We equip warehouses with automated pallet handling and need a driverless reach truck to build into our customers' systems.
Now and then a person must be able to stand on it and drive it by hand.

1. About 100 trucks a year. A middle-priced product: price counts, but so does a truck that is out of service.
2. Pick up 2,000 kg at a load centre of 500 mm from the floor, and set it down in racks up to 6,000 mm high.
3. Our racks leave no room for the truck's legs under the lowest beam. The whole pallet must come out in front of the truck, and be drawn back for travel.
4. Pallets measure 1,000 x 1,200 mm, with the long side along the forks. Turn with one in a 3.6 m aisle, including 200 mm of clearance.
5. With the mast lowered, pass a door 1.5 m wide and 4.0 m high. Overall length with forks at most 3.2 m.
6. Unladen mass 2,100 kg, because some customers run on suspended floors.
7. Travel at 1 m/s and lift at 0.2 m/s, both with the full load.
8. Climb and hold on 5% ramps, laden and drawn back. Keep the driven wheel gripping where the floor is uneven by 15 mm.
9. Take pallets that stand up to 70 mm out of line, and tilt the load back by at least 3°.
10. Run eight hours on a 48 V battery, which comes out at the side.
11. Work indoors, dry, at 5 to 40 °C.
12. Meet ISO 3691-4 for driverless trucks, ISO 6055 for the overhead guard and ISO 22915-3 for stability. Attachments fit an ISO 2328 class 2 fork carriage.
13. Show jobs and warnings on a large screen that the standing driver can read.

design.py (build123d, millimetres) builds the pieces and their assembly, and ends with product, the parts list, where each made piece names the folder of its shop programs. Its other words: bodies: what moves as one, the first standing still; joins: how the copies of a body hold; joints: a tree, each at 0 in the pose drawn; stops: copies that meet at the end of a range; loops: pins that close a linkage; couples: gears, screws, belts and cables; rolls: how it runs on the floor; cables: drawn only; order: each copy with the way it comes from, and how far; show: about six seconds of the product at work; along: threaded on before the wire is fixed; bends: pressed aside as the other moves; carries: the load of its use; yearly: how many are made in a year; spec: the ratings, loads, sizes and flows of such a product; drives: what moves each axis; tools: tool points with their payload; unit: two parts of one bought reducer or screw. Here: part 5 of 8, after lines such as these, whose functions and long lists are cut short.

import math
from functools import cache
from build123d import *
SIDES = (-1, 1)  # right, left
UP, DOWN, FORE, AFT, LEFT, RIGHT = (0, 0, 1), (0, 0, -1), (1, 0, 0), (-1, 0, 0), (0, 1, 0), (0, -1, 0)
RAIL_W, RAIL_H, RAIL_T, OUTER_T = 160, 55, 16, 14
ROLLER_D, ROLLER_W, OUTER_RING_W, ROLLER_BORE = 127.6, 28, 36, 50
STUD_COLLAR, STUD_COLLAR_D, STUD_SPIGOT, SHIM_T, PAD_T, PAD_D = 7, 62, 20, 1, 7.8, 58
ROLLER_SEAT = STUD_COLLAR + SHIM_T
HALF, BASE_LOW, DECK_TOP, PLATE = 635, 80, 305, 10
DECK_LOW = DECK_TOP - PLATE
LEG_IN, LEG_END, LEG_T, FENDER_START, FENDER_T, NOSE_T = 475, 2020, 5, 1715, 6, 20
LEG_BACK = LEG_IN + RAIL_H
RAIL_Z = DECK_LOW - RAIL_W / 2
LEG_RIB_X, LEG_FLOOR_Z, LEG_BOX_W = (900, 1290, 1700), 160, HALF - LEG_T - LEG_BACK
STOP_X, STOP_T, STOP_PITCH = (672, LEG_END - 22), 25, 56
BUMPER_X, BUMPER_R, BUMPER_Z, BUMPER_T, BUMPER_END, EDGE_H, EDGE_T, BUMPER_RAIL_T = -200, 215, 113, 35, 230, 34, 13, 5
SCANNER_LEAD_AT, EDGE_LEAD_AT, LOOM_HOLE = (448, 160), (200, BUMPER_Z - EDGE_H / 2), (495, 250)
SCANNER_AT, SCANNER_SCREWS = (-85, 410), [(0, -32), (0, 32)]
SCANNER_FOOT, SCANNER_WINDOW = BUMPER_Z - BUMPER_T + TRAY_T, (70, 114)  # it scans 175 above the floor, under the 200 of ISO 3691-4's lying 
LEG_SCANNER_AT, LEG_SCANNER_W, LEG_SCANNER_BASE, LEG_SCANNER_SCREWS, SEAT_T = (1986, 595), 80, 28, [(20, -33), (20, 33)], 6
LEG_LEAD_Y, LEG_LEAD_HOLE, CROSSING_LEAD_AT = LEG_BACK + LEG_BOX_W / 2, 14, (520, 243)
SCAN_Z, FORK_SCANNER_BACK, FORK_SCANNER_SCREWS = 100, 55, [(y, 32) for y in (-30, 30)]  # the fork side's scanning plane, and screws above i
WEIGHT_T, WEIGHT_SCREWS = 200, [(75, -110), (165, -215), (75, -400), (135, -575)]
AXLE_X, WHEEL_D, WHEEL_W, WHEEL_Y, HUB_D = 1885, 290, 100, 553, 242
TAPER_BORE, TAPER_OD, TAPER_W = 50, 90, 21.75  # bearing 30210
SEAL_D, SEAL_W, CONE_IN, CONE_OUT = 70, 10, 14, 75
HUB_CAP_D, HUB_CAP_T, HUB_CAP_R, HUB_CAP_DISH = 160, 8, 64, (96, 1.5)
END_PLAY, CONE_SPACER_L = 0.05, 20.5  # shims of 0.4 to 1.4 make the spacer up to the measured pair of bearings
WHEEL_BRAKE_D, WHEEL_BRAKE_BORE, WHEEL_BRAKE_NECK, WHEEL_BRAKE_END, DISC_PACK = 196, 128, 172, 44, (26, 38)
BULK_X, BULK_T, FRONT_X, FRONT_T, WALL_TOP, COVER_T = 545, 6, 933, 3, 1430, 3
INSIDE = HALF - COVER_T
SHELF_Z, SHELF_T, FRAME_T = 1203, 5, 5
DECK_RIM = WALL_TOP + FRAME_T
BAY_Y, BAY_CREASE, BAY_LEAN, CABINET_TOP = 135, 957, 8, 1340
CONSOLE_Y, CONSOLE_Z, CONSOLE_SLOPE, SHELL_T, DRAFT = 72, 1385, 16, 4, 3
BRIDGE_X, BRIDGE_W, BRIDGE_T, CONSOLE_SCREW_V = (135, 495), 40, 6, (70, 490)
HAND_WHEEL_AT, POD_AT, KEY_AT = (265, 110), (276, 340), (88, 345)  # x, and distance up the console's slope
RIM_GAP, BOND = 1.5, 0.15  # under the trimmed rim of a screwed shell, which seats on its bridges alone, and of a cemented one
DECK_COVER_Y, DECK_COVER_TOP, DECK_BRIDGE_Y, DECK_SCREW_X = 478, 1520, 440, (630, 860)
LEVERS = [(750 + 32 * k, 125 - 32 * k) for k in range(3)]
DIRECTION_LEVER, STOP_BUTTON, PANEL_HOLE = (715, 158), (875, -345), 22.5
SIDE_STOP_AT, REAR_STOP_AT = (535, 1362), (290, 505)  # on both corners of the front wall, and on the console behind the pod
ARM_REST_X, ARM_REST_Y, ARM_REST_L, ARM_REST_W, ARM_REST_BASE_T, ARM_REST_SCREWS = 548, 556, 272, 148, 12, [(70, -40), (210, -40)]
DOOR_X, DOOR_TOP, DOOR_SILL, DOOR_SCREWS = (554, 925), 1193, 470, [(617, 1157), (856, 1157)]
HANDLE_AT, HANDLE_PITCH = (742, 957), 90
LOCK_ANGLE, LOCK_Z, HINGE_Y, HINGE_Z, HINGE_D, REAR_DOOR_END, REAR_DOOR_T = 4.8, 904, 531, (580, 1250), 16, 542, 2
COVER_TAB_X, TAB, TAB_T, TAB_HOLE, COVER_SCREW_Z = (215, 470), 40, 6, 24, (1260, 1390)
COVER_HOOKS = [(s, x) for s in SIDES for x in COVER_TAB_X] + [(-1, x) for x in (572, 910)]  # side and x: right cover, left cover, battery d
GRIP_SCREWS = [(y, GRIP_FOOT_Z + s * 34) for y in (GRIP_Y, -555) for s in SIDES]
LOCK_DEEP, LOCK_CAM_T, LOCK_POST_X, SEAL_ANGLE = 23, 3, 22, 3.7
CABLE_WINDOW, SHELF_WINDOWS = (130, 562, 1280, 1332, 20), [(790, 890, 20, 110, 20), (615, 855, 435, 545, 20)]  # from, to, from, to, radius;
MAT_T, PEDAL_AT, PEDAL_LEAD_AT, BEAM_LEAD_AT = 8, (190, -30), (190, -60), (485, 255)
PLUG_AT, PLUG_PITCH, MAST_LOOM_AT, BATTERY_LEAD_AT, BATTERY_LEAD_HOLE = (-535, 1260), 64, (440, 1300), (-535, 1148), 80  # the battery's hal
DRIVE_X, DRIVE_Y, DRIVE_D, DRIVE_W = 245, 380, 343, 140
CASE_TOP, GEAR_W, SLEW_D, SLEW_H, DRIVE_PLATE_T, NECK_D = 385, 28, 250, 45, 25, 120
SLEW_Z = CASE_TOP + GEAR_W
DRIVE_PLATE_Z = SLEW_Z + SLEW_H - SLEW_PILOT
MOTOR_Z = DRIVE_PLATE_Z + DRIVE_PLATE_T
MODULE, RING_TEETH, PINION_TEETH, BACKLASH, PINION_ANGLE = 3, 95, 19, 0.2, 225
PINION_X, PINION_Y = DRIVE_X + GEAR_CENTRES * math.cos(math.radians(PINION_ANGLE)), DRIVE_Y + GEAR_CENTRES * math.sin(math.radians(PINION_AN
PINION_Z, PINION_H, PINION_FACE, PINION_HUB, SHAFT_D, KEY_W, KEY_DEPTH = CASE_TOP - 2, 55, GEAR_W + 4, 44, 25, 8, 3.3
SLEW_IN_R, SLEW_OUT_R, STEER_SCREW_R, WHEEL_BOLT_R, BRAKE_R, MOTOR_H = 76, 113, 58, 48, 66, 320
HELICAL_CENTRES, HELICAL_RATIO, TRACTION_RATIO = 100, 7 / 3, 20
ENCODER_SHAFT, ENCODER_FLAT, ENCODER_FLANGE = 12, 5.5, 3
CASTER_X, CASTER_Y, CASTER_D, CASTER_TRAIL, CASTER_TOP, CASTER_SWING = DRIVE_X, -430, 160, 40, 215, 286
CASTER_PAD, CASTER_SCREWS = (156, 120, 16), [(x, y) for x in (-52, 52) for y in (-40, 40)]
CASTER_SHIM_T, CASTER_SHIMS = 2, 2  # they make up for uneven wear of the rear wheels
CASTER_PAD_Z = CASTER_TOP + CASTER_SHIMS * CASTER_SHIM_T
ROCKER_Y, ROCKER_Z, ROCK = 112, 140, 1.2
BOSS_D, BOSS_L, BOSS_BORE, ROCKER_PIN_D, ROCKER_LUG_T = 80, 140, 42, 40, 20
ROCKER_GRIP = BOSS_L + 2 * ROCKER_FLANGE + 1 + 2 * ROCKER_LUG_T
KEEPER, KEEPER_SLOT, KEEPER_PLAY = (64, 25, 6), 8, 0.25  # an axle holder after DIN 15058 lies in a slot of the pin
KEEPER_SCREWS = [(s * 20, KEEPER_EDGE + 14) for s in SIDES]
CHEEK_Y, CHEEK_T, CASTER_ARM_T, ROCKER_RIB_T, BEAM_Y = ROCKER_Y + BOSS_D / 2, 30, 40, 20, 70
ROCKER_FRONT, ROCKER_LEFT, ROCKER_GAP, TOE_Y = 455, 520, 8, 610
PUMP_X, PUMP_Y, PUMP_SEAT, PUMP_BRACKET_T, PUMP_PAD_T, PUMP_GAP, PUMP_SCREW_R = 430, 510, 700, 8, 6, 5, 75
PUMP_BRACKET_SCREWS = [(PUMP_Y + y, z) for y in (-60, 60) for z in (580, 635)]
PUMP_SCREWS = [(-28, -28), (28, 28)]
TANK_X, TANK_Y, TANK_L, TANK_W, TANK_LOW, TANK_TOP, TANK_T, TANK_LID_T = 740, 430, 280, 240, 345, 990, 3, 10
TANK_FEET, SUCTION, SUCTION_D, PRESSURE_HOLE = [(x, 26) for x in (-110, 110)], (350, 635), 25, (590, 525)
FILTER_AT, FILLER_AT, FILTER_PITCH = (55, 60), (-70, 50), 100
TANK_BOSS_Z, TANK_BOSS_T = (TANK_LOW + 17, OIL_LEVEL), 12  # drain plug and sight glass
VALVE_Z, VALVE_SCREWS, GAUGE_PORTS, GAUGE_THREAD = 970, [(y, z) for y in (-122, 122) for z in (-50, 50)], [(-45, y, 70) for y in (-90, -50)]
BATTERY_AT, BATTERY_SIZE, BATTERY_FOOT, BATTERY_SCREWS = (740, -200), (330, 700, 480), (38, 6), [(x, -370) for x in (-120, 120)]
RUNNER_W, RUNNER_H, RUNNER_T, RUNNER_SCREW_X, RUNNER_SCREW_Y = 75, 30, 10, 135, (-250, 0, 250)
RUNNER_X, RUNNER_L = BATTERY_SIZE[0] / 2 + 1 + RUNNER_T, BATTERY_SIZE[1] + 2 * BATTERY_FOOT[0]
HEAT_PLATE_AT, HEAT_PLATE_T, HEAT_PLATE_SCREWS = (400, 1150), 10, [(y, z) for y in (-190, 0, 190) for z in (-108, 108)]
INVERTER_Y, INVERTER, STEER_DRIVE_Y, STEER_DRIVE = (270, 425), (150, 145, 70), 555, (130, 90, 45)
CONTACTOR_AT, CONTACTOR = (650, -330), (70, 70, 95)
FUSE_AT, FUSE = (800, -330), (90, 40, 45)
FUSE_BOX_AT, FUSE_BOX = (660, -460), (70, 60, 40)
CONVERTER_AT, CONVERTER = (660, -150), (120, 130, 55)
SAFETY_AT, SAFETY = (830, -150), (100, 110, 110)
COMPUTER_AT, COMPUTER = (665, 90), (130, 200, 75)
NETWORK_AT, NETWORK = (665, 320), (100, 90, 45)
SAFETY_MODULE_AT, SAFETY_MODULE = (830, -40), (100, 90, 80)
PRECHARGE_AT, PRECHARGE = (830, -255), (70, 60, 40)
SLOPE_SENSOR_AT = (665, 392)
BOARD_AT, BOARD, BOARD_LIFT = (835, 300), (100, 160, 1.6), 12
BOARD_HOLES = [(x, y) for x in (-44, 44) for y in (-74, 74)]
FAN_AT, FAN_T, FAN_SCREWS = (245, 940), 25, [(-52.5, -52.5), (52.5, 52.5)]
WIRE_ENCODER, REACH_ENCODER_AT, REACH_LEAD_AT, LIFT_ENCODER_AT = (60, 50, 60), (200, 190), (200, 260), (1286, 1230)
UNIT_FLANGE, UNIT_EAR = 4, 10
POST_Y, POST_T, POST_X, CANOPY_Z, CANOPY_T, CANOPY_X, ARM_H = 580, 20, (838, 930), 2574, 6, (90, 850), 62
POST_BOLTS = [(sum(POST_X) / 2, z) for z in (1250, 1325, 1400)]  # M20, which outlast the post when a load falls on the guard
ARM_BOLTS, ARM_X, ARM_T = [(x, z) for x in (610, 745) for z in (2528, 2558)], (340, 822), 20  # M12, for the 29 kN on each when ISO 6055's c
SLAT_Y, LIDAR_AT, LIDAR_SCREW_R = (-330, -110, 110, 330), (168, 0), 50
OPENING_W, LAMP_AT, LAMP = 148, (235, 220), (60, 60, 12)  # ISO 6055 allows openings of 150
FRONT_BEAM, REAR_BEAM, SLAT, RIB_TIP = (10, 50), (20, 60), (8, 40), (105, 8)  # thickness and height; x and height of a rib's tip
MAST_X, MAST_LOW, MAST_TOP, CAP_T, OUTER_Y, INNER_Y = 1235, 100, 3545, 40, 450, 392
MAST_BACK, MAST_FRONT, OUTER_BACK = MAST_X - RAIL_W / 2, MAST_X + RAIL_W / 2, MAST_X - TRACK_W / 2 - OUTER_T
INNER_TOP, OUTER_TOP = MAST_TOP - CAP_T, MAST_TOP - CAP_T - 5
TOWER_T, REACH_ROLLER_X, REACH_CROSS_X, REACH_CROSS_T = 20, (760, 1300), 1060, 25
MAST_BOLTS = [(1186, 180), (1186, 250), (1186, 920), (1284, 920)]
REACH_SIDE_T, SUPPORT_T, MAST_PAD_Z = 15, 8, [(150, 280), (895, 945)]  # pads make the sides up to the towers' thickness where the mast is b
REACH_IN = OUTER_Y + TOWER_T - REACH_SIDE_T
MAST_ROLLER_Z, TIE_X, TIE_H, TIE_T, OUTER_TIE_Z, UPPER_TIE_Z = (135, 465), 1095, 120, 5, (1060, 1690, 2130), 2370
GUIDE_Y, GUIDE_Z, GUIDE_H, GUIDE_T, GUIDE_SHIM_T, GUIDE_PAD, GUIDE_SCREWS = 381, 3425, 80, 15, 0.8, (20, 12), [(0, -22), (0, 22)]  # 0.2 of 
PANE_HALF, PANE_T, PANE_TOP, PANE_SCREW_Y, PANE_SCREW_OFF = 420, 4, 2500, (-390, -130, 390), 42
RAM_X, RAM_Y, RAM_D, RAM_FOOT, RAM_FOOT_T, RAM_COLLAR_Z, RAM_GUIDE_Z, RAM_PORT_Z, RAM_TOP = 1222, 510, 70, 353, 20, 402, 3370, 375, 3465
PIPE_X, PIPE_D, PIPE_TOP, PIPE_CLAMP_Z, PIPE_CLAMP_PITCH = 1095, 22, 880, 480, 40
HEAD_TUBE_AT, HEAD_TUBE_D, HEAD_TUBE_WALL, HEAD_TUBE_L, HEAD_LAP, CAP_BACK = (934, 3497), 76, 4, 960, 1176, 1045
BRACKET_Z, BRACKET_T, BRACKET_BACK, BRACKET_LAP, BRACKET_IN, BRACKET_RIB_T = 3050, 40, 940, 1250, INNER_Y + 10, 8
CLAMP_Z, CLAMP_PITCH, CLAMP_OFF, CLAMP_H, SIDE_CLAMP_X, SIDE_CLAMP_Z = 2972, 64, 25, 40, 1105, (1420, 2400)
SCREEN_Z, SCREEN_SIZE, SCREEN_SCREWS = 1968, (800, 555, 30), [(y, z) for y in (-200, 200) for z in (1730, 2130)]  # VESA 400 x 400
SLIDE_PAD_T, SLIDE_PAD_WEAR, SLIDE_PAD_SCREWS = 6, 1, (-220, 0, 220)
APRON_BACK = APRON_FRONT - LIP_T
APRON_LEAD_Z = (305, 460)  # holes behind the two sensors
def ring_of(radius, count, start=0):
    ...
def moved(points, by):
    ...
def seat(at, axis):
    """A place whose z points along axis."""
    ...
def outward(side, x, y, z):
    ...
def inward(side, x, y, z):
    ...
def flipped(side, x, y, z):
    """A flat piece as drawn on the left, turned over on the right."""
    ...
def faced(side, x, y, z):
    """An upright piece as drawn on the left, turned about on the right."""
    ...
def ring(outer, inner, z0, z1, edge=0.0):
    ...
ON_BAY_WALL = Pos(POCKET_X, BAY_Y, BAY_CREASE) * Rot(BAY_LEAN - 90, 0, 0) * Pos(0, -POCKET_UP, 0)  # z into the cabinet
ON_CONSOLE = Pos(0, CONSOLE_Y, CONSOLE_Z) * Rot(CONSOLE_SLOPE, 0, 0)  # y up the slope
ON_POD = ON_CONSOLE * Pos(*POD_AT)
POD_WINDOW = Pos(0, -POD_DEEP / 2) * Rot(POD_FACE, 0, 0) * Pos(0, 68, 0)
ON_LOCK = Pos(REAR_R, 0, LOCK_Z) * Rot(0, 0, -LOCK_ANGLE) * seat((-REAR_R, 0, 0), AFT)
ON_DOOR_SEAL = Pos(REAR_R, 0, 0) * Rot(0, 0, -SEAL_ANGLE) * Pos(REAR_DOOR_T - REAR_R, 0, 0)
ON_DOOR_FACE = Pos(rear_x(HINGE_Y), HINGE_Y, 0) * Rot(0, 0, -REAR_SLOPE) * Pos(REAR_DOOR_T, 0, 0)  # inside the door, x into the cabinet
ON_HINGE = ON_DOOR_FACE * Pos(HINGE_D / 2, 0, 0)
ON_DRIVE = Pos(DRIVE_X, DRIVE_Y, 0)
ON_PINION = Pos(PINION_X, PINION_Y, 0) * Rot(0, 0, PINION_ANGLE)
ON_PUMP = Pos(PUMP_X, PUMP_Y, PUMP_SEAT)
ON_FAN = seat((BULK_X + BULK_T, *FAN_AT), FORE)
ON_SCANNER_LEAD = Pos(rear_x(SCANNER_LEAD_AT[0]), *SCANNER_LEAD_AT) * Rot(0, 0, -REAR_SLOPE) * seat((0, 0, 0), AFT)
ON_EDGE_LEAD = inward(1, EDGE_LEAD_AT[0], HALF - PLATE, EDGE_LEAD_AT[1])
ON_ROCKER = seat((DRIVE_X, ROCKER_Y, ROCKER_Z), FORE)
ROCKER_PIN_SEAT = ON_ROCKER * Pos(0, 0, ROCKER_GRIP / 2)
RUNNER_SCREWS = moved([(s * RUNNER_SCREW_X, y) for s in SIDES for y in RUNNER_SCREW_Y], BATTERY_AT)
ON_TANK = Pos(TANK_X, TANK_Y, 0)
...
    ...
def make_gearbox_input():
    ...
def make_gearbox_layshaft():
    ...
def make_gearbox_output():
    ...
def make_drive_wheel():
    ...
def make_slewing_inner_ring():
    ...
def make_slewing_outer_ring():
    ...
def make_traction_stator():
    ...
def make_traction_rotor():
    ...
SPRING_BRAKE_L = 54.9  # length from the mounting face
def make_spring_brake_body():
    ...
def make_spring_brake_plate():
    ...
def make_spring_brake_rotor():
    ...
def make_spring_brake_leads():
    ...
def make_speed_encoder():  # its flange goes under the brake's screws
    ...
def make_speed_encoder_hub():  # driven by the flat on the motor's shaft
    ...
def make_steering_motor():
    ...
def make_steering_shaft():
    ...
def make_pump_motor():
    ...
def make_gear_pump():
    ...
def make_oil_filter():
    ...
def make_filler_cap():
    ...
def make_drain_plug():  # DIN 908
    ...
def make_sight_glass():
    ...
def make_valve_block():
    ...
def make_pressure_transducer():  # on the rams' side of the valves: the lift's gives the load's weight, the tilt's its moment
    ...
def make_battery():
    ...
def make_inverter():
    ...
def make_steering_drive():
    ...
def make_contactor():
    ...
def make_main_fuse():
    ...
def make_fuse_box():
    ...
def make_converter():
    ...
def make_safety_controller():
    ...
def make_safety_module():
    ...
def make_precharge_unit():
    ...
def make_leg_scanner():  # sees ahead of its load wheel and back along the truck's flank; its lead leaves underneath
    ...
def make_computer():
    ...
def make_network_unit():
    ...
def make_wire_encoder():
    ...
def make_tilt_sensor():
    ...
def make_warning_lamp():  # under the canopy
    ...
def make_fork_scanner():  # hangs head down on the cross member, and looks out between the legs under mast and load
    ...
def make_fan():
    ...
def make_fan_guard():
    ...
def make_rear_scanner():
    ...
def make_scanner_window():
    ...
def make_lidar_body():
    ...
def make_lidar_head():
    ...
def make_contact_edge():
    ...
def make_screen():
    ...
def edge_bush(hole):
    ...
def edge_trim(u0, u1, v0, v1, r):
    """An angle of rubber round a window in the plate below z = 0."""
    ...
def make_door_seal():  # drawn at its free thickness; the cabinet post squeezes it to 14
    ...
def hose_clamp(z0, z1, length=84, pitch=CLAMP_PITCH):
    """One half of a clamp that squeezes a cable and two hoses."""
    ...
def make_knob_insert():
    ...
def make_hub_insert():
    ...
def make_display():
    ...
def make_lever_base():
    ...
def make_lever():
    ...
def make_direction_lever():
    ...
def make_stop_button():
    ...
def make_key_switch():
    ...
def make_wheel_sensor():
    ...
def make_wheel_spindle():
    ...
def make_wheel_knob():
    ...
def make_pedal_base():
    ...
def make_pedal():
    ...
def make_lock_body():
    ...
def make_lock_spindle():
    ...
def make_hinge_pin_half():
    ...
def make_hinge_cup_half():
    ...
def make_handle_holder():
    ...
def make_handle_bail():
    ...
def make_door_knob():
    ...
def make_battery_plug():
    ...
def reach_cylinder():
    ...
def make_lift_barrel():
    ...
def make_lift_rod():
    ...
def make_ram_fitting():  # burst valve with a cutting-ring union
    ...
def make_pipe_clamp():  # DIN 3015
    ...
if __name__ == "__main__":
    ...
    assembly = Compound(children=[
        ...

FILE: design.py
        *[Pos(0, s * (HALF - LEG_T / 2), 0) * make_leg_side() for s in SIDES],  # Leg side
        *[Pos(0, s * (HALF - LEG_T / 2), 0) * make_wheel_arch() for s in SIDES],  # Wheel arch
        *[flipped(s, 0, LEG_BACK, RAIL_Z) * make_leg_rail() for s in SIDES],  # Leg rail
        *[Pos(0, s * (LEG_BACK + LEG_BOX_W / 2), LEG_FLOOR_Z) * make_leg_floor() for s in SIDES],  # Leg floor
        *[Pos(x, s * (LEG_BACK + LEG_BOX_W / 2), 0) * make_leg_rib() for s in SIDES for x in LEG_RIB_X],  # Leg rib
        *[Pos(0, s * (LEG_BACK + NOSE_T / 2), 0) * make_nose_plate() for s in SIDES],  # Nose plate
        *[Pos(0, s * (HALF + LEG_BACK) / 2, 0) * make_fender() for s in SIDES],  # Fender
        *[at * make_scanner_seat() for at in ON_LEG_SCANNER],  # Scanner seat
        *[at * make_stub_axle() for at in ON_WHEEL],  # Stub axle
        Pos(BULK_X, 0, 0) * make_cross_member(),  # Cross member-1
        *[Pos(0, s * LUG_OFF, 0) * make_cylinder_lug() for s in SIDES],  # Cylinder lug
        Pos(0, BEAM_Y, 0) * make_rocker_beam(),  # Rocker beam-1
        *[Pos(DRIVE_X + s * (ROCKER_GRIP - ROCKER_LUG_T) / 2, 0, 0) * make_rocker_lug() for s in SIDES],  # Rocker lug
        Pos(0, 0, BUMPER_Z) * make_bumper_plate(),  # Bumper plate-1
        Pos(0, 0, BUMPER_Z) * make_bumper_rail(),  # Bumper rail-1
        Pos(*SCANNER_AT, SCANNER_FOOT) * make_scanner_tray(),  # Scanner tray-1
        Pos(BULK_X, 0, 0) * make_bulkhead(),  # Bulkhead-1
        Pos(FRONT_X, 0, 0) * make_front_wall(),  # Front wall-1
        Pos(0, 0, SHELF_Z) * make_shelf(),  # Shelf-1
        Pos(0, COVER_T - INSIDE + PLATE / 2, 0) * make_door_bar(),  # Door bar-1
        *[Pos(0, s * (POST_Y - PLATE / 2), 0) * make_post_bracket() for s in SIDES],  # Post bracket
        Pos(0, 0, WALL_TOP) * make_deck_frame(),  # Deck frame-1
        *[Pos(0, s * DECK_BRIDGE_Y, 0) * make_deck_bridge() for s in SIDES],  # Deck bridge
        Location() * make_bay_wall(),  # Bay wall-1
        Pos(LOCK_POST_X, 0, 0) * make_cabinet_post(),  # Cabinet post-1
        ON_HINGE * Pos(HINGE_D / 2 + 4, -10, (CABINET_TOP + DECK_TOP) / 2) * make_hinge_post(),  # Hinge post-1
        Pos(0, 0, CABINET_TOP) * make_cabinet_frame(),  # Cabinet frame-1
        *[Pos(x, INSIDE, CABINET_TOP) * Rot(0, 180, 0) * make_cover_tab() for x in COVER_TAB_X],  # Cover tab
        *[Pos(BATTERY_AT[0] + x, BATTERY_AT[1] + BATTERY_SIZE[1] / 2 + BATTERY_FOOT[0], DECK_TOP) * make_battery_keeper() for x, _ in BATTERY_SCREWS],  # Battery keeper
        *[Pos(x, 0, 0) * make_console_bridge() for x in BRIDGE_X],  # Console bridge
        *[inward(s, x, LEG_BACK - RAIL_T, RAIL_Z) * make_reach_stop() for x in STOP_X for s in SIDES],  # Reach stop
        *[inward(s, x, LEG_BACK - RAIL_T - STOP_T, RAIL_Z + v * STOP_PITCH / 2) * cap_screw(12, 40) for x in STOP_X for s in SIDES for v in SIDES],  # Stop screw
        Pos(0, 0, BUMPER_Z) * make_contact_edge(),  # Contact edge-1
        Pos(*SCANNER_AT, SCANNER_FOOT) * make_rear_scanner(),  # Rear scanner-1
        Pos(SCANNER_AT[0] - 6, SCANNER_AT[1], SCANNER_FOOT) * make_scanner_window(),  # Scanner window-1
        *[seat((*at, BUMPER_Z - BUMPER_T), DOWN) * sunk_screw(6, 16) for at in moved(SCANNER_SCREWS, SCANNER_AT)],  # Scanner screw
        Pos(BULK_X + PLATE + FORK_SCANNER_BACK, 0, SCAN_Z) * make_fork_scanner(),  # Fork scanner-1
        *[seat((BULK_X, y, SCAN_Z + z), AFT) * cap_screw(6, 20) for y, z in FORK_SCANNER_SCREWS],  # Fork scanner screw
        *[at * make_leg_scanner() for at in ON_LEG_SCANNER],  # Leg scanner
        *[at * Pos(*p, LEG_SCANNER_BASE) * cap_screw(5, 35) for at in ON_LEG_SCANNER for p in LEG_SCANNER_SCREWS],  # Leg scanner screw
        Pos(0, 0, DECK_LOW) * make_counterweight(),  # Counterweight-1
        *[Pos(*at, DECK_TOP) * sunk_screw(12, 35) for at in WEIGHT_SCREWS],  # Counterweight screw
        *[at * make_wheel_brake() for at in ON_WHEEL_BRAKE],  # Wheel brake
        *[at * make_wheel_brake_discs() for at in ON_WHEEL_BRAKE],  # Wheel brake discs
        *[at * Pos(*p, WHEEL_BRAKE_END) * cap_screw(8, 60) for at in ON_WHEEL_BRAKE for p in WHEEL_BRAKE_SCREWS],  # Wheel brake screw
        *[at * make_load_hub() for at in ON_WHEEL],  # Load hub
        *[at * make_load_tyre() for at in ON_WHEEL],  # Load tyre
        *[at * Pos(0, 0, WHEEL_W) * make_hub_cap() for at in ON_WHEEL],  # Hub cap
        *[at * Pos(*p, WHEEL_W) * sunk_screw(6, 20) for at in ON_WHEEL for p in ring_of(HUB_CAP_R, 4, 45)],  # Hub cap screw
        *[at * make_hub_seal() for at in ON_WHEEL],  # Hub seal
        *[at * seat((0, 0, CONE_IN + TAPER_W), DOWN) * make_taper_roller_bearing_outer_ring() for at in ON_WHEEL],  # Inner bearing cup
        *[at * seat((0, 0, CONE_IN + TAPER_W), DOWN) * make_taper_roller_bearing_inner_ring() for at in ON_WHEEL],  # Inner bearing cone
        *[at * make_cone_spacer() for at in ON_WHEEL],  # Cone spacer
        *[at * make_cone_shims() for at in ON_WHEEL],  # Cone shims
        *[at * Pos(0, 0, CONE_OUT - TAPER_W) * make_taper_roller_bearing_outer_ring() for at in ON_WHEEL],  # Outer bearing cup
        *[at * Pos(0, 0, CONE_OUT + END_PLAY - TAPER_W) * make_taper_roller_bearing_inner_ring() for at in ON_WHEEL],  # Outer bearing cone
        *[at * Pos(0, 0, CONE_OUT + END_PLAY) * make_axle_washer() for at in ON_WHEEL],  # Axle washer
        *[at * Pos(0, 0, CONE_OUT + END_PLAY + 4) * make_axle_nut() for at in ON_WHEEL],  # Axle nut
        Pos(0, CHEEK_Y, 0) * make_drive_cheek(),  # Drive cheek-1
        ON_ROCKER * make_rocker_boss(),  # Rocker boss-1
        Pos(DRIVE_X, 0, 0) * make_caster_arm(),  # Caster arm-1
        ON_CASTER * Pos(0, 0, CASTER_PAD_Z) * make_caster_pad(),  # Caster pad-1
        *[ON_CASTER * Pos(0, 0, CASTER_TOP + k * CASTER_SHIM_T) * make_caster_shim() for k in range(CASTER_SHIMS)],  # Caster shim
        Pos(ROCKER_FRONT, 0, 0) * make_rocker_rib(),  # Rocker rib-1
        Pos(0, 0, DRIVE_PLATE_Z) * make_drive_plate(),  # Drive plate-1
        *[seat((DRIVE_X + s * BOSS_L / 2, ROCKER_Y, ROCKER_Z), (s, 0, 0)) * make_rocker_bush() for s in SIDES],  # Rocker bush
        ROCKER_PIN_SEAT * make_rocker_pin(),  # Rocker pin-1
        ROCKER_PIN_SEAT * make_rocker_keeper(),  # Rocker keeper-1
        *[ROCKER_PIN_SEAT * Pos(*at, KEEPER[2]) * cap_screw(8, 20) for at in KEEPER_SCREWS],  # Rocker keeper screw
        ON_CASTER * make_caster_plate(),  # Caster plate-1
        *[ON_CASTER * Pos(*at, CASTER_PAD_Z + CASTER_PAD[2]) * cap_screw(10, 35) for at in CASTER_SCREWS],  # Caster screw
        ON_CASTER * make_caster_fork(),  # Caster fork-1
        ON_CASTER * seat((-CASTER_TRAIL, 0, CASTER_D / 2), LEFT) * make_caster_wheels(),  # Caster wheels-1
        ON_DRIVE * make_gearbox_case(),  # Gearbox case-1
        ON_DRIVE * make_gearbox_input(),  # Gearbox input-1
        ON_DRIVE * Pos(0, HELICAL_CENTRES) * make_gearbox_layshaft(),  # Gearbox layshaft-1
        ON_DRIVE * ON_OUTPUT * make_gearbox_output(),  # Gearbox output-1
        ON_DRIVE * ON_OUTPUT * make_drive_wheel(),  # Drive wheel-1
        *[ON_DRIVE * ON_OUTPUT * seat((*at, 8), DOWN) * hex_bolt(12, 25) for at in ring_of(WHEEL_BOLT_R, 5)],  # Wheel bolt
        ON_DRIVE * Pos(0, 0, CASE_TOP) * Rot(0, 0, PINION_ANGLE) * make_ring_gear(),  # Ring gear-1
        ON_DRIVE * Pos(0, 0, SLEW_Z) * make_slewing_inner_ring(),  # Slewing inner ring-1
        ON_DRIVE * Pos(0, 0, SLEW_Z) * make_slewing_outer_ring(),  # Slewing outer ring-1
        *[ON_DRIVE * Pos(*at, SLEW_Z + 24) * cap_screw(10, 65) for at in NECK_SCREWS],  # Neck screw
        *[ON_DRIVE * Pos(*at, MOTOR_Z) * cap_screw(10, 45) for at in SLEW_BOLTS],  # Slewing screw
        ON_DRIVE * Pos(0, 0, MOTOR_Z) * make_traction_stator(),  # Traction motor-1
        ON_DRIVE * Pos(0, 0, MOTOR_Z) * make_traction_rotor(),  # Traction rotor-1
        *[ON_DRIVE * Pos(*at, MOTOR_Z + 14) * cap_screw(10, 35) for at in ring_of(SLEW_OUT_R, 4)],  # Traction motor screw
        ON_DRIVE * Pos(0, 0, MOTOR_Z + MOTOR_H) * make_spring_brake_body(),  # Brake body-1
        ON_DRIVE * Pos(0, 0, MOTOR_Z + MOTOR_H) * make_spring_brake_plate(),  # Brake plate-1
        ON_DRIVE * Pos(0, 0, MOTOR_Z + MOTOR_H) * make_spring_brake_leads(),  # Brake leads-1
        ON_DRIVE * Pos(0, 0, MOTOR_Z + MOTOR_H) * Rot(0, 0, -90) * make_spring_brake_rotor(),  # Brake disc-1
        ON_DRIVE * Pos(0, 0, MOTOR_Z + MOTOR_H + SPRING_BRAKE_L) * make_speed_encoder(),  # Speed encoder-1
        ON_DRIVE * Pos(0, 0, MOTOR_Z + MOTOR_H + SPRING_BRAKE_L) * make_speed_encoder_hub(),  # Speed encoder hub-1
        *[ON_DRIVE * Pos(*at, MOTOR_Z + MOTOR_H + SPRING_BRAKE_L + ENCODER_FLANGE) * cap_screw(6, 70) for at in ring_of(BRAKE_R, 3, 90)],  # Brake screw
        ON_PINION * Pos(0, 0, MOTOR_Z) * make_steering_motor(),  # Steering motor-1
        ON_PINION * Pos(0, 0, MOTOR_Z) * make_steering_shaft(),  # Steering shaft-1
        *[Pos(PINION_X + x, PINION_Y + y, MOTOR_Z + 10) * cap_screw(8, 30) for x, y in ring_of(STEER_SCREW_R, 4)],  # Steering motor screw
        ON_PINION * Pos(0, 0, PINION_Z) * make_steering_pinion(),  # Steering pinion-1
        ON_PINION * Pos(0, 0, PINION_Z) * make_pinion_washer(),  # Pinion washer-1
        ON_PINION * seat((0, 0, PINION_Z - 4), DOWN) * cap_screw(8, 20),  # Pinion screw-1
        *[seat((BULK_X, *at), AFT) * edge_bush(44) for at in (SUCTION, PRESSURE_HOLE)],  # Hose bush
        seat((FRONT_X + FRONT_T, *MAST_LOOM_AT), FORE) * edge_bush(36),  # Cable bush-1
        seat((FRONT_X + FRONT_T, *BATTERY_LEAD_AT), FORE) * edge_bush(BATTERY_LEAD_HOLE),  # Battery lead bush-1
        seat((*LOOM_HOLE, DECK_TOP), UP) * edge_bush(50),  # Loom bush-1
        *[at * edge_bush(24) for at in (seat((BULK_X + PLATE, *REACH_LEAD_AT), FORE), seat((*LIDAR_AT, CANOPY_Z), DOWN), outward(1, BEAM_LEAD_AT[0], BEAM_Y, BEAM_LEAD_AT[1]))],  # Lead bush
        *[at * edge_bush(20) for at in (ON_SCANNER_LEAD, seat((*PEDAL_LEAD_AT, DECK_LOW), DOWN), *[seat((APRON_BACK, 0, z), AFT) for z in APRON_LEAD_Z])],  # Small bush
        ON_EDGE_LEAD * edge_bush(12),  # Edge lead bush-1
        *[at * edge_bush(24) for at in (*[seat((BULK_X, s * LEG_LEAD_Y, RAIL_Z), AFT) for s in SIDES], outward(1, CROSSING_LEAD_AT[0], BEAM_Y, CROSSING_LEAD_AT[1]))],  # Leg lead bush
        seat((BULK_X + BULK_T, 0, 0), FORE) * edge_trim(*CABLE_WINDOW),  # Bulkhead trim-1
        Pos(0, 0, SHELF_Z) * edge_trim(*SHELF_WINDOWS[0]),  # Front shelf trim-1
        Pos(0, 0, SHELF_Z) * edge_trim(*SHELF_WINDOWS[1]),  # Side shelf trim-1
        ON_PUMP * make_pump_bracket(),  # Pump bracket-1
        *[seat((BULK_X + BULK_T, *at), FORE) * cap_screw(8, 16) for at in PUMP_BRACKET_SCREWS],  # Pump bracket screw
        ON_PUMP * make_pump_pad(),  # Pump pad-1
        *[ON_PUMP * Pos(*at) * ring(14, 10.5, 0, PUMP_GAP) for at in ring_of(PUMP_SCREW_R, 4, 45)],  # Pump sleeve
        ON_PUMP * Pos(0, 0, PUMP_GAP) * make_pump_motor(),  # Pump motor-1
        *[ON_PUMP * seat((*at, -PUMP_BRACKET_T), DOWN) * cap_screw(10, 30) for at in ring_of(PUMP_SCREW_R, 4, 45)],  # Pump motor screw
        ON_PUMP * Pos(0, 0, PUMP_GAP) * make_gear_pump(),  # Gear pump-1
        *[ON_PUMP * seat((*at, PUMP_GAP - 110), DOWN) * cap_screw(8, 120) for at in PUMP_SCREWS],  # Pump screw
        ON_TANK * make_tank_shell(),  # Tank shell-1
        ON_TANK * make_tank_wall(),  # Tank wall-1
        ON_TANK * faced(-1, 0, TANK_W / 2, 0) * make_tank_end(),  # Tank end-1
        ON_TANK * faced(1, 0, TANK_W / 2, 0) * make_tank_service_end(),  # Tank service end-1
        ON_TANK * make_tank_baffle(),  # Tank baffle-1
        *[at * make_tank_boss() for at in ON_TANK_BOSS],  # Tank boss
        ON_TANK_BOSS[0] * Pos(0, 0, TANK_BOSS_T) * make_drain_plug(),  # Drain plug-1
        ON_TANK_BOSS[1] * Pos(0, 0, TANK_BOSS_T) * make_sight_glass(),  # Sight glass-1
        ON_TANK * Pos(0, 0, TANK_TOP) * make_tank_lid(),  # Tank lid-1
        Location() * make_suction_stub(),  # Suction stub-1
        *[Pos(TANK_X + x, TANK_Y + s * (TANK_W / 2 + y), DECK_TOP + TANK_T) * cap_screw(8, 16) for s in SIDES for x, y in TANK_FEET],  # Tank screw
        ON_TANK * Pos(*FILTER_AT, TANK_TOP + TANK_LID_T) * make_oil_filter(),  # Oil filter-1
        *[ON_TANK * Pos(FILTER_AT[0] + s * FILTER_PITCH / 2, FILTER_AT[1], TANK_TOP + TANK_LID_T + 8) * cap_screw(8, 16) for s in SIDES],  # Filter screw
        ON_TANK * Pos(*FILLER_AT, TANK_TOP + TANK_LID_T) * make_filler_cap(),  # Filler cap-1
        Pos(FRONT_X, 0, VALVE_Z) * make_valve_block(),  # Valve block-1
        *[seat((FRONT_X + FRONT_T, y, VALVE_Z + z), FORE) * cap_screw(8, 20) for y, z in VALVE_SCREWS],  # Valve block screw
        *[Pos(FRONT_X, 0, VALVE_Z) * Pos(*at) * make_pressure_transducer() for at in GAUGE_PORTS],  # Pressure transducer
        *[Pos(BATTERY_AT[0] + s * RUNNER_X, BATTERY_AT[1], DECK_TOP) * Rot(0, 0, 90 + s * 90) * make_battery_runner() for s in SIDES],  # Battery runner
        *[Pos(*at, DECK_TOP + RUNNER_T - SLIDE_PAD_WEAR) * sunk_screw(6, 16) for at in RUNNER_SCREWS],  # Runner screw
        Pos(*BATTERY_AT, DECK_TOP + RUNNER_T) * make_battery(),  # Battery-1
        *[Pos(*at, DECK_TOP + RUNNER_T + BATTERY_FOOT[1]) * cap_screw(10, 25) for at in moved(BATTERY_SCREWS, BATTERY_AT)],  # Battery screw
        ON_PLUG * make_battery_plug(),  # Battery plug-1
        *[ON_PLUG * Pos(0, s * PLUG_PITCH / 2, 5) * cap_screw(5, 10) for s in SIDES],  # Plug screw
        Pos(BULK_X, *HEAT_PLATE_AT) * make_heat_plate(),  # Heat plate-1
        *[seat((BULK_X - HEAT_PLATE_T, *at), AFT) * cap_screw(6, 16) for at in moved(HEAT_PLATE_SCREWS, HEAT_PLATE_AT)],  # Heat plate screw
        *[ON_HEAT_PLATE(y) * make_inverter() for y in INVERTER_Y],  # Inverter
        ON_HEAT_PLATE(STEER_DRIVE_Y) * make_steering_drive(),  # Steering drive-1
        *[ON_HEAT_PLATE(y) * Pos(*at, UNIT_FLANGE) * cap_screw(6, 12) for y, size in DRIVE_UNITS for at in ears(size)],  # Inverter screw
        ON_SHELF(CONTACTOR_AT) * make_contactor(),  # Main contactor-1
        ON_SHELF(FUSE_AT) * make_main_fuse(),  # Main fuse-1
        ON_SHELF(FUSE_BOX_AT) * make_fuse_box(),  # Fuse box-1
        ON_SHELF(CONVERTER_AT) * make_converter(),  # Converter-1
        ON_SHELF(SAFETY_AT) * make_safety_controller(),  # Safety controller-1
        ON_SHELF(COMPUTER_AT) * make_computer(),  # Computer-1
        ON_SHELF(NETWORK_AT) * make_network_unit(),  # Network unit-1
        ON_SHELF(SAFETY_MODULE_AT) * make_safety_module(),  # Safety module-1
        ON_SHELF(PRECHARGE_AT) * make_precharge_unit(),  # Precharge unit-1
        ON_SHELF(SLOPE_SENSOR_AT) * make_tilt_sensor(),  # Slope sensor-1
        *[Pos(*at, SHELF_Z + UNIT_FLANGE) * cap_screw(6, 10) for at in SHELF_SCREWS],  # Shelf screw
        *[ON_SHELF(at) * make_standoff() for at in moved(BOARD_HOLES, BOARD_AT)],  # Board standoff
        ON_SHELF(BOARD_AT) * Pos(0, 0, BOARD_LIFT) * make_valve_board(),  # Valve board-1
        *[ON_SHELF(at) * Pos(0, 0, BOARD_LIFT + BOARD[2]) * cap_screw(3, 6) for at in moved(BOARD_HOLES, BOARD_AT)],  # Board screw
        ON_FAN * make_fan(),  # Fan-1
        ON_FAN * Pos(0, 0, FAN_T) * make_fan_guard(),  # Fan guard-1
        *[ON_FAN * Pos(*at, FAN_T + 1) * cap_screw(4, 30) for at in FAN_SCREWS],  # Fan screw
        ON_REACH_ENCODER * make_wire_encoder(),  # Reach encoder-1
        *[ON_REACH_ENCODER * Pos(*at, UNIT_FLANGE) * cap_screw(6, 12) for at in ears(WIRE_ENCODER)],  # Reach encoder screw
        Location() * make_right_cover(),  # Right cover-1
        Location() * make_grip_rail(),  # Grip rail-1
        Pos(BULK_X, 0, 0) * make_grip_flange(),  # Grip flange-1
        *[seat((BULK_X - PLATE, *at), AFT) * cap_screw(6, 16) for at in GRIP_SCREWS],  # Grip screw
        Pos(0, -INSIDE, 0) * make_grip_pad(),  # Grip pad-1
        Location() * make_left_cover(),  # Left cover-1

        *[faced(s, x, INSIDE, DECK_TOP) * make_cover_hook() for s, x in COVER_HOOKS],  # Cover hook
        *[outward(1, x, HALF, CABINET_TOP - TAB_HOLE) * button_screw(6, 10) for x in COVER_TAB_X],  # Cover side screw
        *[seat((FRONT_FOLD, s * (INSIDE - 22), z), FORE) * button_screw(5, 8) for s in SIDES for z in COVER_SCREW_Z],  # Cover screw
        *[ON_HINGE * Pos(0, 0, z) * make_hinge_pin_half() for z in HINGE_Z],  # Hinge pin half
        *[ON_HINGE * Pos(0, 0, z) * make_hinge_cup_half() for z in HINGE_Z],  # Hinge cup half
        Location() * make_rear_door(),  # Rear door-1
        ON_DOOR_FACE * make_louvre_filter(),  # Louvre filter-1
        ON_DOOR_SEAL * make_door_seal(),  # Door seal-1
        ON_LOCK * make_lock_body(),  # Lock body-1
        ON_LOCK * make_lock_spindle(),  # Lock spindle-1
        ON_LOCK * Pos(0, 0, -LOCK_DEEP) * make_lock_cam(),  # Lock cam-1
        ON_LOCK * seat((0, 0, -LOCK_DEEP - LOCK_CAM_T), DOWN) * button_screw(6, 10),  # Lock screw-1
        ON_LOCK * seat((0, 0, -2.05), DOWN) * nut(22, 27, 5),  # Lock nut-1
        Pos(0, -INSIDE, 0) * make_battery_door(),  # Battery door-1
        Pos(0, -INSIDE, 0) * make_kick_plate(),  # Kick plate-1
        *[seat((x, -INSIDE, z), RIGHT) * make_door_knob() for x, z in DOOR_SCREWS],  # Door knob
        ON_HANDLE * make_handle_holder(),  # Handle holder-1
        ON_HANDLE * make_handle_bail(),  # Handle bail-1
        *[ON_HANDLE * seat((s * HANDLE_PITCH / 2, 0, -COVER_T), DOWN) * button_screw(6, 12) for s in SIDES],  # Handle screw
        ON_BAY_WALL * Pos(0, 0, COVER_T) * make_bay_pocket(),  # Bay pocket-1
        Pos(0, 0, DECK_TOP) * make_floor_mat(),  # Floor mat-1
        Pos(*PEDAL_AT, DECK_TOP) * make_pedal_base(),  # Pedal base-1
        Pos(*PEDAL_AT, DECK_TOP) * make_pedal(),  # Pedal-1
        *[Pos(PEDAL_AT[0] + s * 40, PEDAL_AT[1], DECK_TOP + 6) * cap_screw(6, 12) for s in SIDES],  # Pedal screw
        Location() * make_console(),  # Console-1
        *[ON_CONSOLE * Pos(*at) * ring(12, 6.4, 0, 1.6) for at in CONSOLE_SCREWS],  # Console washer
        *[ON_CONSOLE * Pos(*at, 1.6) * button_screw(6, 12) for at in CONSOLE_SCREWS],  # Console screw
        ON_POD * make_instrument_pod(),  # Instrument pod-1
        ON_POD * POD_WINDOW * Pos(0, 0, BOND) * make_display(),  # Display-1
        ON_HAND_WHEEL * make_wheel_sensor(),  # Wheel sensor-1
        ON_HAND_WHEEL * make_wheel_spindle(),  # Wheel spindle-1
        ON_HAND_WHEEL * make_hand_wheel(),  # Hand wheel-1
        ON_HAND_WHEEL * seat((17, 0, 21), FORE) * make_hub_insert(),  # Hub insert-1
        ON_HAND_WHEEL * Rot(0, 0, -30) * Pos(70, 0, 54) * make_knob_insert(),  # Knob insert-1
        ON_HAND_WHEEL * seat((17, 0, 21), FORE) * set_screw(5, 12),  # Hand wheel screw-1
        ON_HAND_WHEEL * Rot(0, 0, -30) * Pos(70, 0, 54) * make_wheel_knob(),  # Wheel knob-1
        ON_CONSOLE * Pos(*KEY_AT) * make_key_switch(),  # Key switch-1
        *[ON_CONSOLE * seat((*at, -SHELL_T), DOWN) * nut(22, 27, 5) for at in (HAND_WHEEL_AT, KEY_AT)],  # Console nut
        Location() * make_deck_cover(),  # Deck cover-1
        *[Pos(*at, DECK_COVER_TOP) * ring(12, 6.4, 0, 1.6) for at in DECK_SCREWS],  # Deck cover washer
        *[Pos(*at, DECK_COVER_TOP + 1.6) * button_screw(6, 12) for at in DECK_SCREWS],  # Deck cover screw
        *[Pos(*at, DECK_COVER_TOP) * make_lever_base() for at in (*LEVERS, DIRECTION_LEVER)],  # Lever base
        *[Pos(*at, DECK_COVER_TOP) * make_lever() for at in LEVERS],  # Lever
        Pos(*DIRECTION_LEVER, DECK_COVER_TOP) * make_direction_lever(),  # Direction lever-1
        Pos(*STOP_BUTTON, DECK_COVER_TOP) * make_stop_button(),  # Stop button-1
        *[seat((*at, DECK_COVER_TOP - SHELL_T), DOWN) * nut(22, 27, 5) for at in (*LEVERS, DIRECTION_LEVER, STOP_BUTTON)],  # Deck nut
        *[at * make_stop_button() for at in (*ON_SIDE_STOP, ON_CONSOLE * Pos(*REAR_STOP_AT))],  # Stop button
        *[at * seat((0, 0, -wall), DOWN) * nut(22, 27, 5) for at, wall in (*[(on, FRONT_T) for on in ON_SIDE_STOP], (ON_CONSOLE * Pos(*REAR_STOP_AT), SHELL_T))],  # Stop button nut
        *[flipped(s, ARM_REST_X, ARM_REST_Y, DECK_RIM + ARM_REST_BASE_T / 2) * make_shoulder_base() for s in SIDES],  # Shoulder base
        Pos(ARM_REST_X, -ARM_REST_Y, DECK_RIM + ARM_REST_BASE_T) * make_arm_rest(),  # Arm rest-1
        Pos(ARM_REST_X, ARM_REST_Y, DECK_RIM + ARM_REST_BASE_T) * make_left_shoulder(),  # Left shoulder-1
        *[seat((ARM_REST_X + x, s * (ARM_REST_Y + y), WALL_TOP), DOWN) * button_screw(5, 16) for s in SIDES for x, y in ARM_REST_SCREWS],  # Arm rest screw
        *[Pos(0, s * (POST_Y + POST_T / 2), 0) * make_guard_post() for s in SIDES],  # Guard post
        *[inward(s, x, POST_Y - PLATE, z) * hex_bolt(20, 55) for s in SIDES for x, z in POST_BOLTS],  # Post bolt
        *[outward(s, x, POST_Y + POST_T, z) * nut(20, 30, 18) for s in SIDES for x, z in POST_BOLTS],  # Post nut
        *[Pos(0, s * (POST_Y - ARM_T / 2), 0) * make_canopy_arm() for s in SIDES],  # Canopy arm
        Pos(0, 0, CANOPY_Z) * make_canopy(),  # Canopy-1
        Pos(ARM_X[1] - FRONT_BEAM[0] / 2, 0, CANOPY_Z - FRONT_BEAM[1] / 2) * make_canopy_beam(),  # Canopy beam-1
        Pos(ARM_X[0] + REAR_BEAM[0] / 2, 0, CANOPY_Z - REAR_BEAM[1] / 2) * make_canopy_rear_beam(),  # Canopy rear beam-1
        *[Pos((sum(ARM_X) + REAR_BEAM[0] - FRONT_BEAM[0]) / 2, y, CANOPY_Z - SLAT[1] / 2) * make_canopy_slat() for y in SLAT_Y],  # Canopy slat
        *[Pos(0, y, CANOPY_Z) * make_canopy_rib() for y in SLAT_Y],  # Canopy rib
        *[outward(s, x, POST_Y + POST_T, z) * cap_screw(12, 40) for s in SIDES for x, z in ARM_BOLTS],  # Canopy screw
        Pos(*LIDAR_AT, CANOPY_Z + CANOPY_T) * make_lidar_body(),  # Lidar-1
        Pos(*LIDAR_AT, CANOPY_Z + CANOPY_T) * make_lidar_head(),  # Lidar head-1
        *[seat((*at, CANOPY_Z), DOWN) * cap_screw(6, 16) for at in moved(ring_of(LIDAR_SCREW_R, 3), LIDAR_AT)],  # Lidar screw
        ON_LAMP * make_warning_lamp(),  # Warning lamp-1
        *[ON_LAMP * Pos(*at, UNIT_FLANGE) * cap_screw(6, 10) for at in ears(LAMP)],  # Lamp screw
        *[at * make_roller_stud() for at in STUDS],  # Roller stud
        *[at * Pos(0, 0, STUD_COLLAR) * make_roller_shim() for at in STUDS],  # Roller shim
        *[at * Pos(0, 0, ROLLER_SEAT) * make_roller_inner_ring() for at in STUDS],  # Roller inner ring
        *[at * Pos(0, 0, ROLLER_SEAT) * make_roller_outer_ring() for at in STUDS],  # Roller
        *[at * Pos(0, 0, ROLLER_SEAT + ROLLER_W) * make_thrust_pad() for at in STUDS],  # Thrust pad
        *[at * Pos(0, 0, ROLLER_SEAT + ROLLER_W + PAD_T - 1) * sunk_screw(8, 20) for at in STUDS],  # Thrust pad screw
        *[Pos(0, s * (REACH_IN + REACH_SIDE_T / 2), 0) * make_reach_side() for s in SIDES],  # Reach side
        *[Pos(0, s * (OUTER_Y + REACH_IN) / 2, 0) * make_lower_mast_pad() for s in SIDES],  # Lower mast pad
        *[Pos(0, s * (OUTER_Y + REACH_IN) / 2, 0) * make_upper_mast_pad() for s in SIDES],  # Upper mast pad
        Pos(REACH_CROSS_X, 0, 0) * make_reach_cross_plate(),  # Reach cross plate-1
        Pos(0, 0, DECK_LOW - 35) * make_reach_support_plate(),  # Reach support plate-1
        *[Pos(0, s * LUG_OFF, 0) * make_reach_lug() for s in SIDES],  # Reach lug
        *[faced(s, RAM_X, RAM_Y, RAM_FOOT) * make_ram_foot() for s in SIDES],  # Ram foot
        *[Pos(RAM_X, s * RAM_Y, RAM_COLLAR_Z) * make_ram_collar() for s in SIDES],  # Ram collar
        ON_REACH_CYLINDER * reach_cylinder()[0],  # Reach cylinder-1
        ON_REACH_CYLINDER * reach_cylinder()[1],  # Reach rod-1
        *[at * make_reach_pin() for at in REACH_PIN_SEATS],  # Reach pin
        *[at * Pos(0, 0, -EYE_GRIP - 1.55) * circlip(25) for at in REACH_PIN_SEATS],  # Reach clip
        faced(-1, MAST_X, OUTER_Y, 0) * make_right_outer_upright(),  # Right outer upright-1
        faced(1, MAST_X, OUTER_Y, 0) * make_left_outer_upright(),  # Left outer upright-1
        *[Pos(0, 0, z) * make_outer_tie() for z in OUTER_TIE_Z],  # Outer tie
        Pos(0, 0, UPPER_TIE_Z) * make_upper_tie(),  # Upper tie-1
        *[Pos(0, s * (OUTER_Y + PLATE / 2), 0) * make_head_plate() for s in SIDES],  # Head plate
        seat((HEAD_TUBE_AT[0], 0, HEAD_TUBE_AT[1]), LEFT) * make_head_tube(),  # Head tube-1
        *[Pos((HEAD_TUBE_AT[0] + HEAD_TUBE_D / 2 + OUTER_BACK) / 2, s * (OUTER_Y + BRACKET_IN) / 2, OUTER_TOP - PLATE / 2) * make_head_gusset() for s in SIDES],  # Head gusset
        *[at * make_guide_seat() for at in ON_GUIDE],  # Guide seat
        *[at * Pos(0, 0, 2 * GUIDE_T) * make_guide_jaw() for at in ON_GUIDE],  # Guide jaw
        *[at * Pos(0, 0, GUIDE_T) * make_guide_shim() for at in ON_GUIDE],  # Guide shim
        *[at * Pos(0, 0, GUIDE_T - GUIDE_SHIM_T) * make_guide_pad() for at in ON_GUIDE],  # Guide pad
        *[at * Pos(*p, 2 * GUIDE_T) * sunk_screw(6, 25) for at in ON_GUIDE for p in GUIDE_SCREWS],  # Guide screw
        *[faced(s, RAM_X, RAM_Y, RAM_GUIDE_Z) * make_ram_guide() for s in SIDES],  # Ram guide
        *[flipped(s, 0, 0, BRACKET_Z + BRACKET_T / 2) * make_chain_bracket() for s in SIDES],  # Chain bracket
        Pos(0, 0, BRACKET_Z + BRACKET_T) * make_right_bracket_rib(),  # Right bracket rib-1
        Pos(0, 0, BRACKET_Z + BRACKET_T) * make_left_bracket_rib(),  # Left bracket rib-1
        *[faced(s, BRACKET_BACK - 2.5, 0, 0) * make_hose_arm() for s in SIDES],  # Hose arm
        *[Pos(0, s * (OUTER_Y + 2.5), z) * make_clamp_tab() for s in SIDES for z in SIDE_CLAMP_Z],  # Clamp tab
        *[at * hose_clamp(0, CLAMP_OFF) for at in HEAD_CLAMPS],  # Head clamp
        *[at * hose_clamp(CLAMP_OFF, CLAMP_H) for at in HEAD_CLAMPS],  # Head clamp cap
        *[at * hose_clamp(0, CLAMP_OFF) for at in SIDE_CLAMPS],  # Side clamp
        *[at * hose_clamp(CLAMP_OFF, CLAMP_H) for at in SIDE_CLAMPS],  # Side clamp cap
        *[at * Pos(s * CLAMP_PITCH / 2, 0, CLAMP_H) * cap_screw(5, 45) for at in HEAD_CLAMPS + SIDE_CLAMPS for s in SIDES],  # Hose clamp screw
        *[outward(s, x, OUTER_Y + TOWER_T, z) * hex_bolt(14, 35) for s in SIDES for x, z in MAST_BOLTS],  # Mast bolt
        *[Pos(RAM_X, s * RAM_Y, RAM_FOOT) * make_lift_barrel() for s in SIDES],  # Lift ram
        *[Pos(RAM_X, s * RAM_Y, RAM_FOOT) * make_lift_rod() for s in SIDES],  # Lift rod
        *[seat((RAM_X, s * RAM_Y, RAM_FOOT - RAM_FOOT_T), DOWN) * sunk_screw(12, 35) for s in SIDES],  # Ram foot screw
        *[seat((RAM_X - 33, s * RAM_Y, RAM_PORT_Z), AFT) * make_ram_fitting() for s in SIDES],  # Ram fitting
        *[Pos(0, s * RAM_Y, 0) * make_feed_pipe() for s in SIDES],  # Feed pipe
        *[outward(s, PIPE_X, OUTER_Y + TOWER_T, PIPE_CLAMP_Z) * make_pipe_clamp() for s in SIDES],  # Pipe clamp
        *[outward(s, PIPE_X + v * PIPE_CLAMP_PITCH / 2, RAM_Y + 18, PIPE_CLAMP_Z) * cap_screw(6, 70) for s in SIDES for v in SIDES],  # Pipe clamp screw
        Pos(TIE_X, 0, SCREEN_Z) * make_screen(),  # Screen-1
        *[seat((TIE_X + TIE_T, y, z), FORE) * button_screw(8, 16) for y, z in SCREEN_SCREWS],  # Screen screw
        Pos(TIE_X, 0, 0) * make_mast_pane(),  # Mast pane-1
        Pos(TIE_X, 0, 0) * make_upper_pane(),  # Upper pane-1
        *[seat((TIE_X - PANE_T, *at), AFT) * ring(18, 6.4, 0, 1.6) for at in PANE_SCREWS + UPPER_PANE_SCREWS],  # Pane washer
        *[seat((TIE_X - PANE_T - 1.6, *at), AFT) * button_screw(6, 12) for at in PANE_SCREWS + UPPER_PANE_SCREWS],  # Pane screw
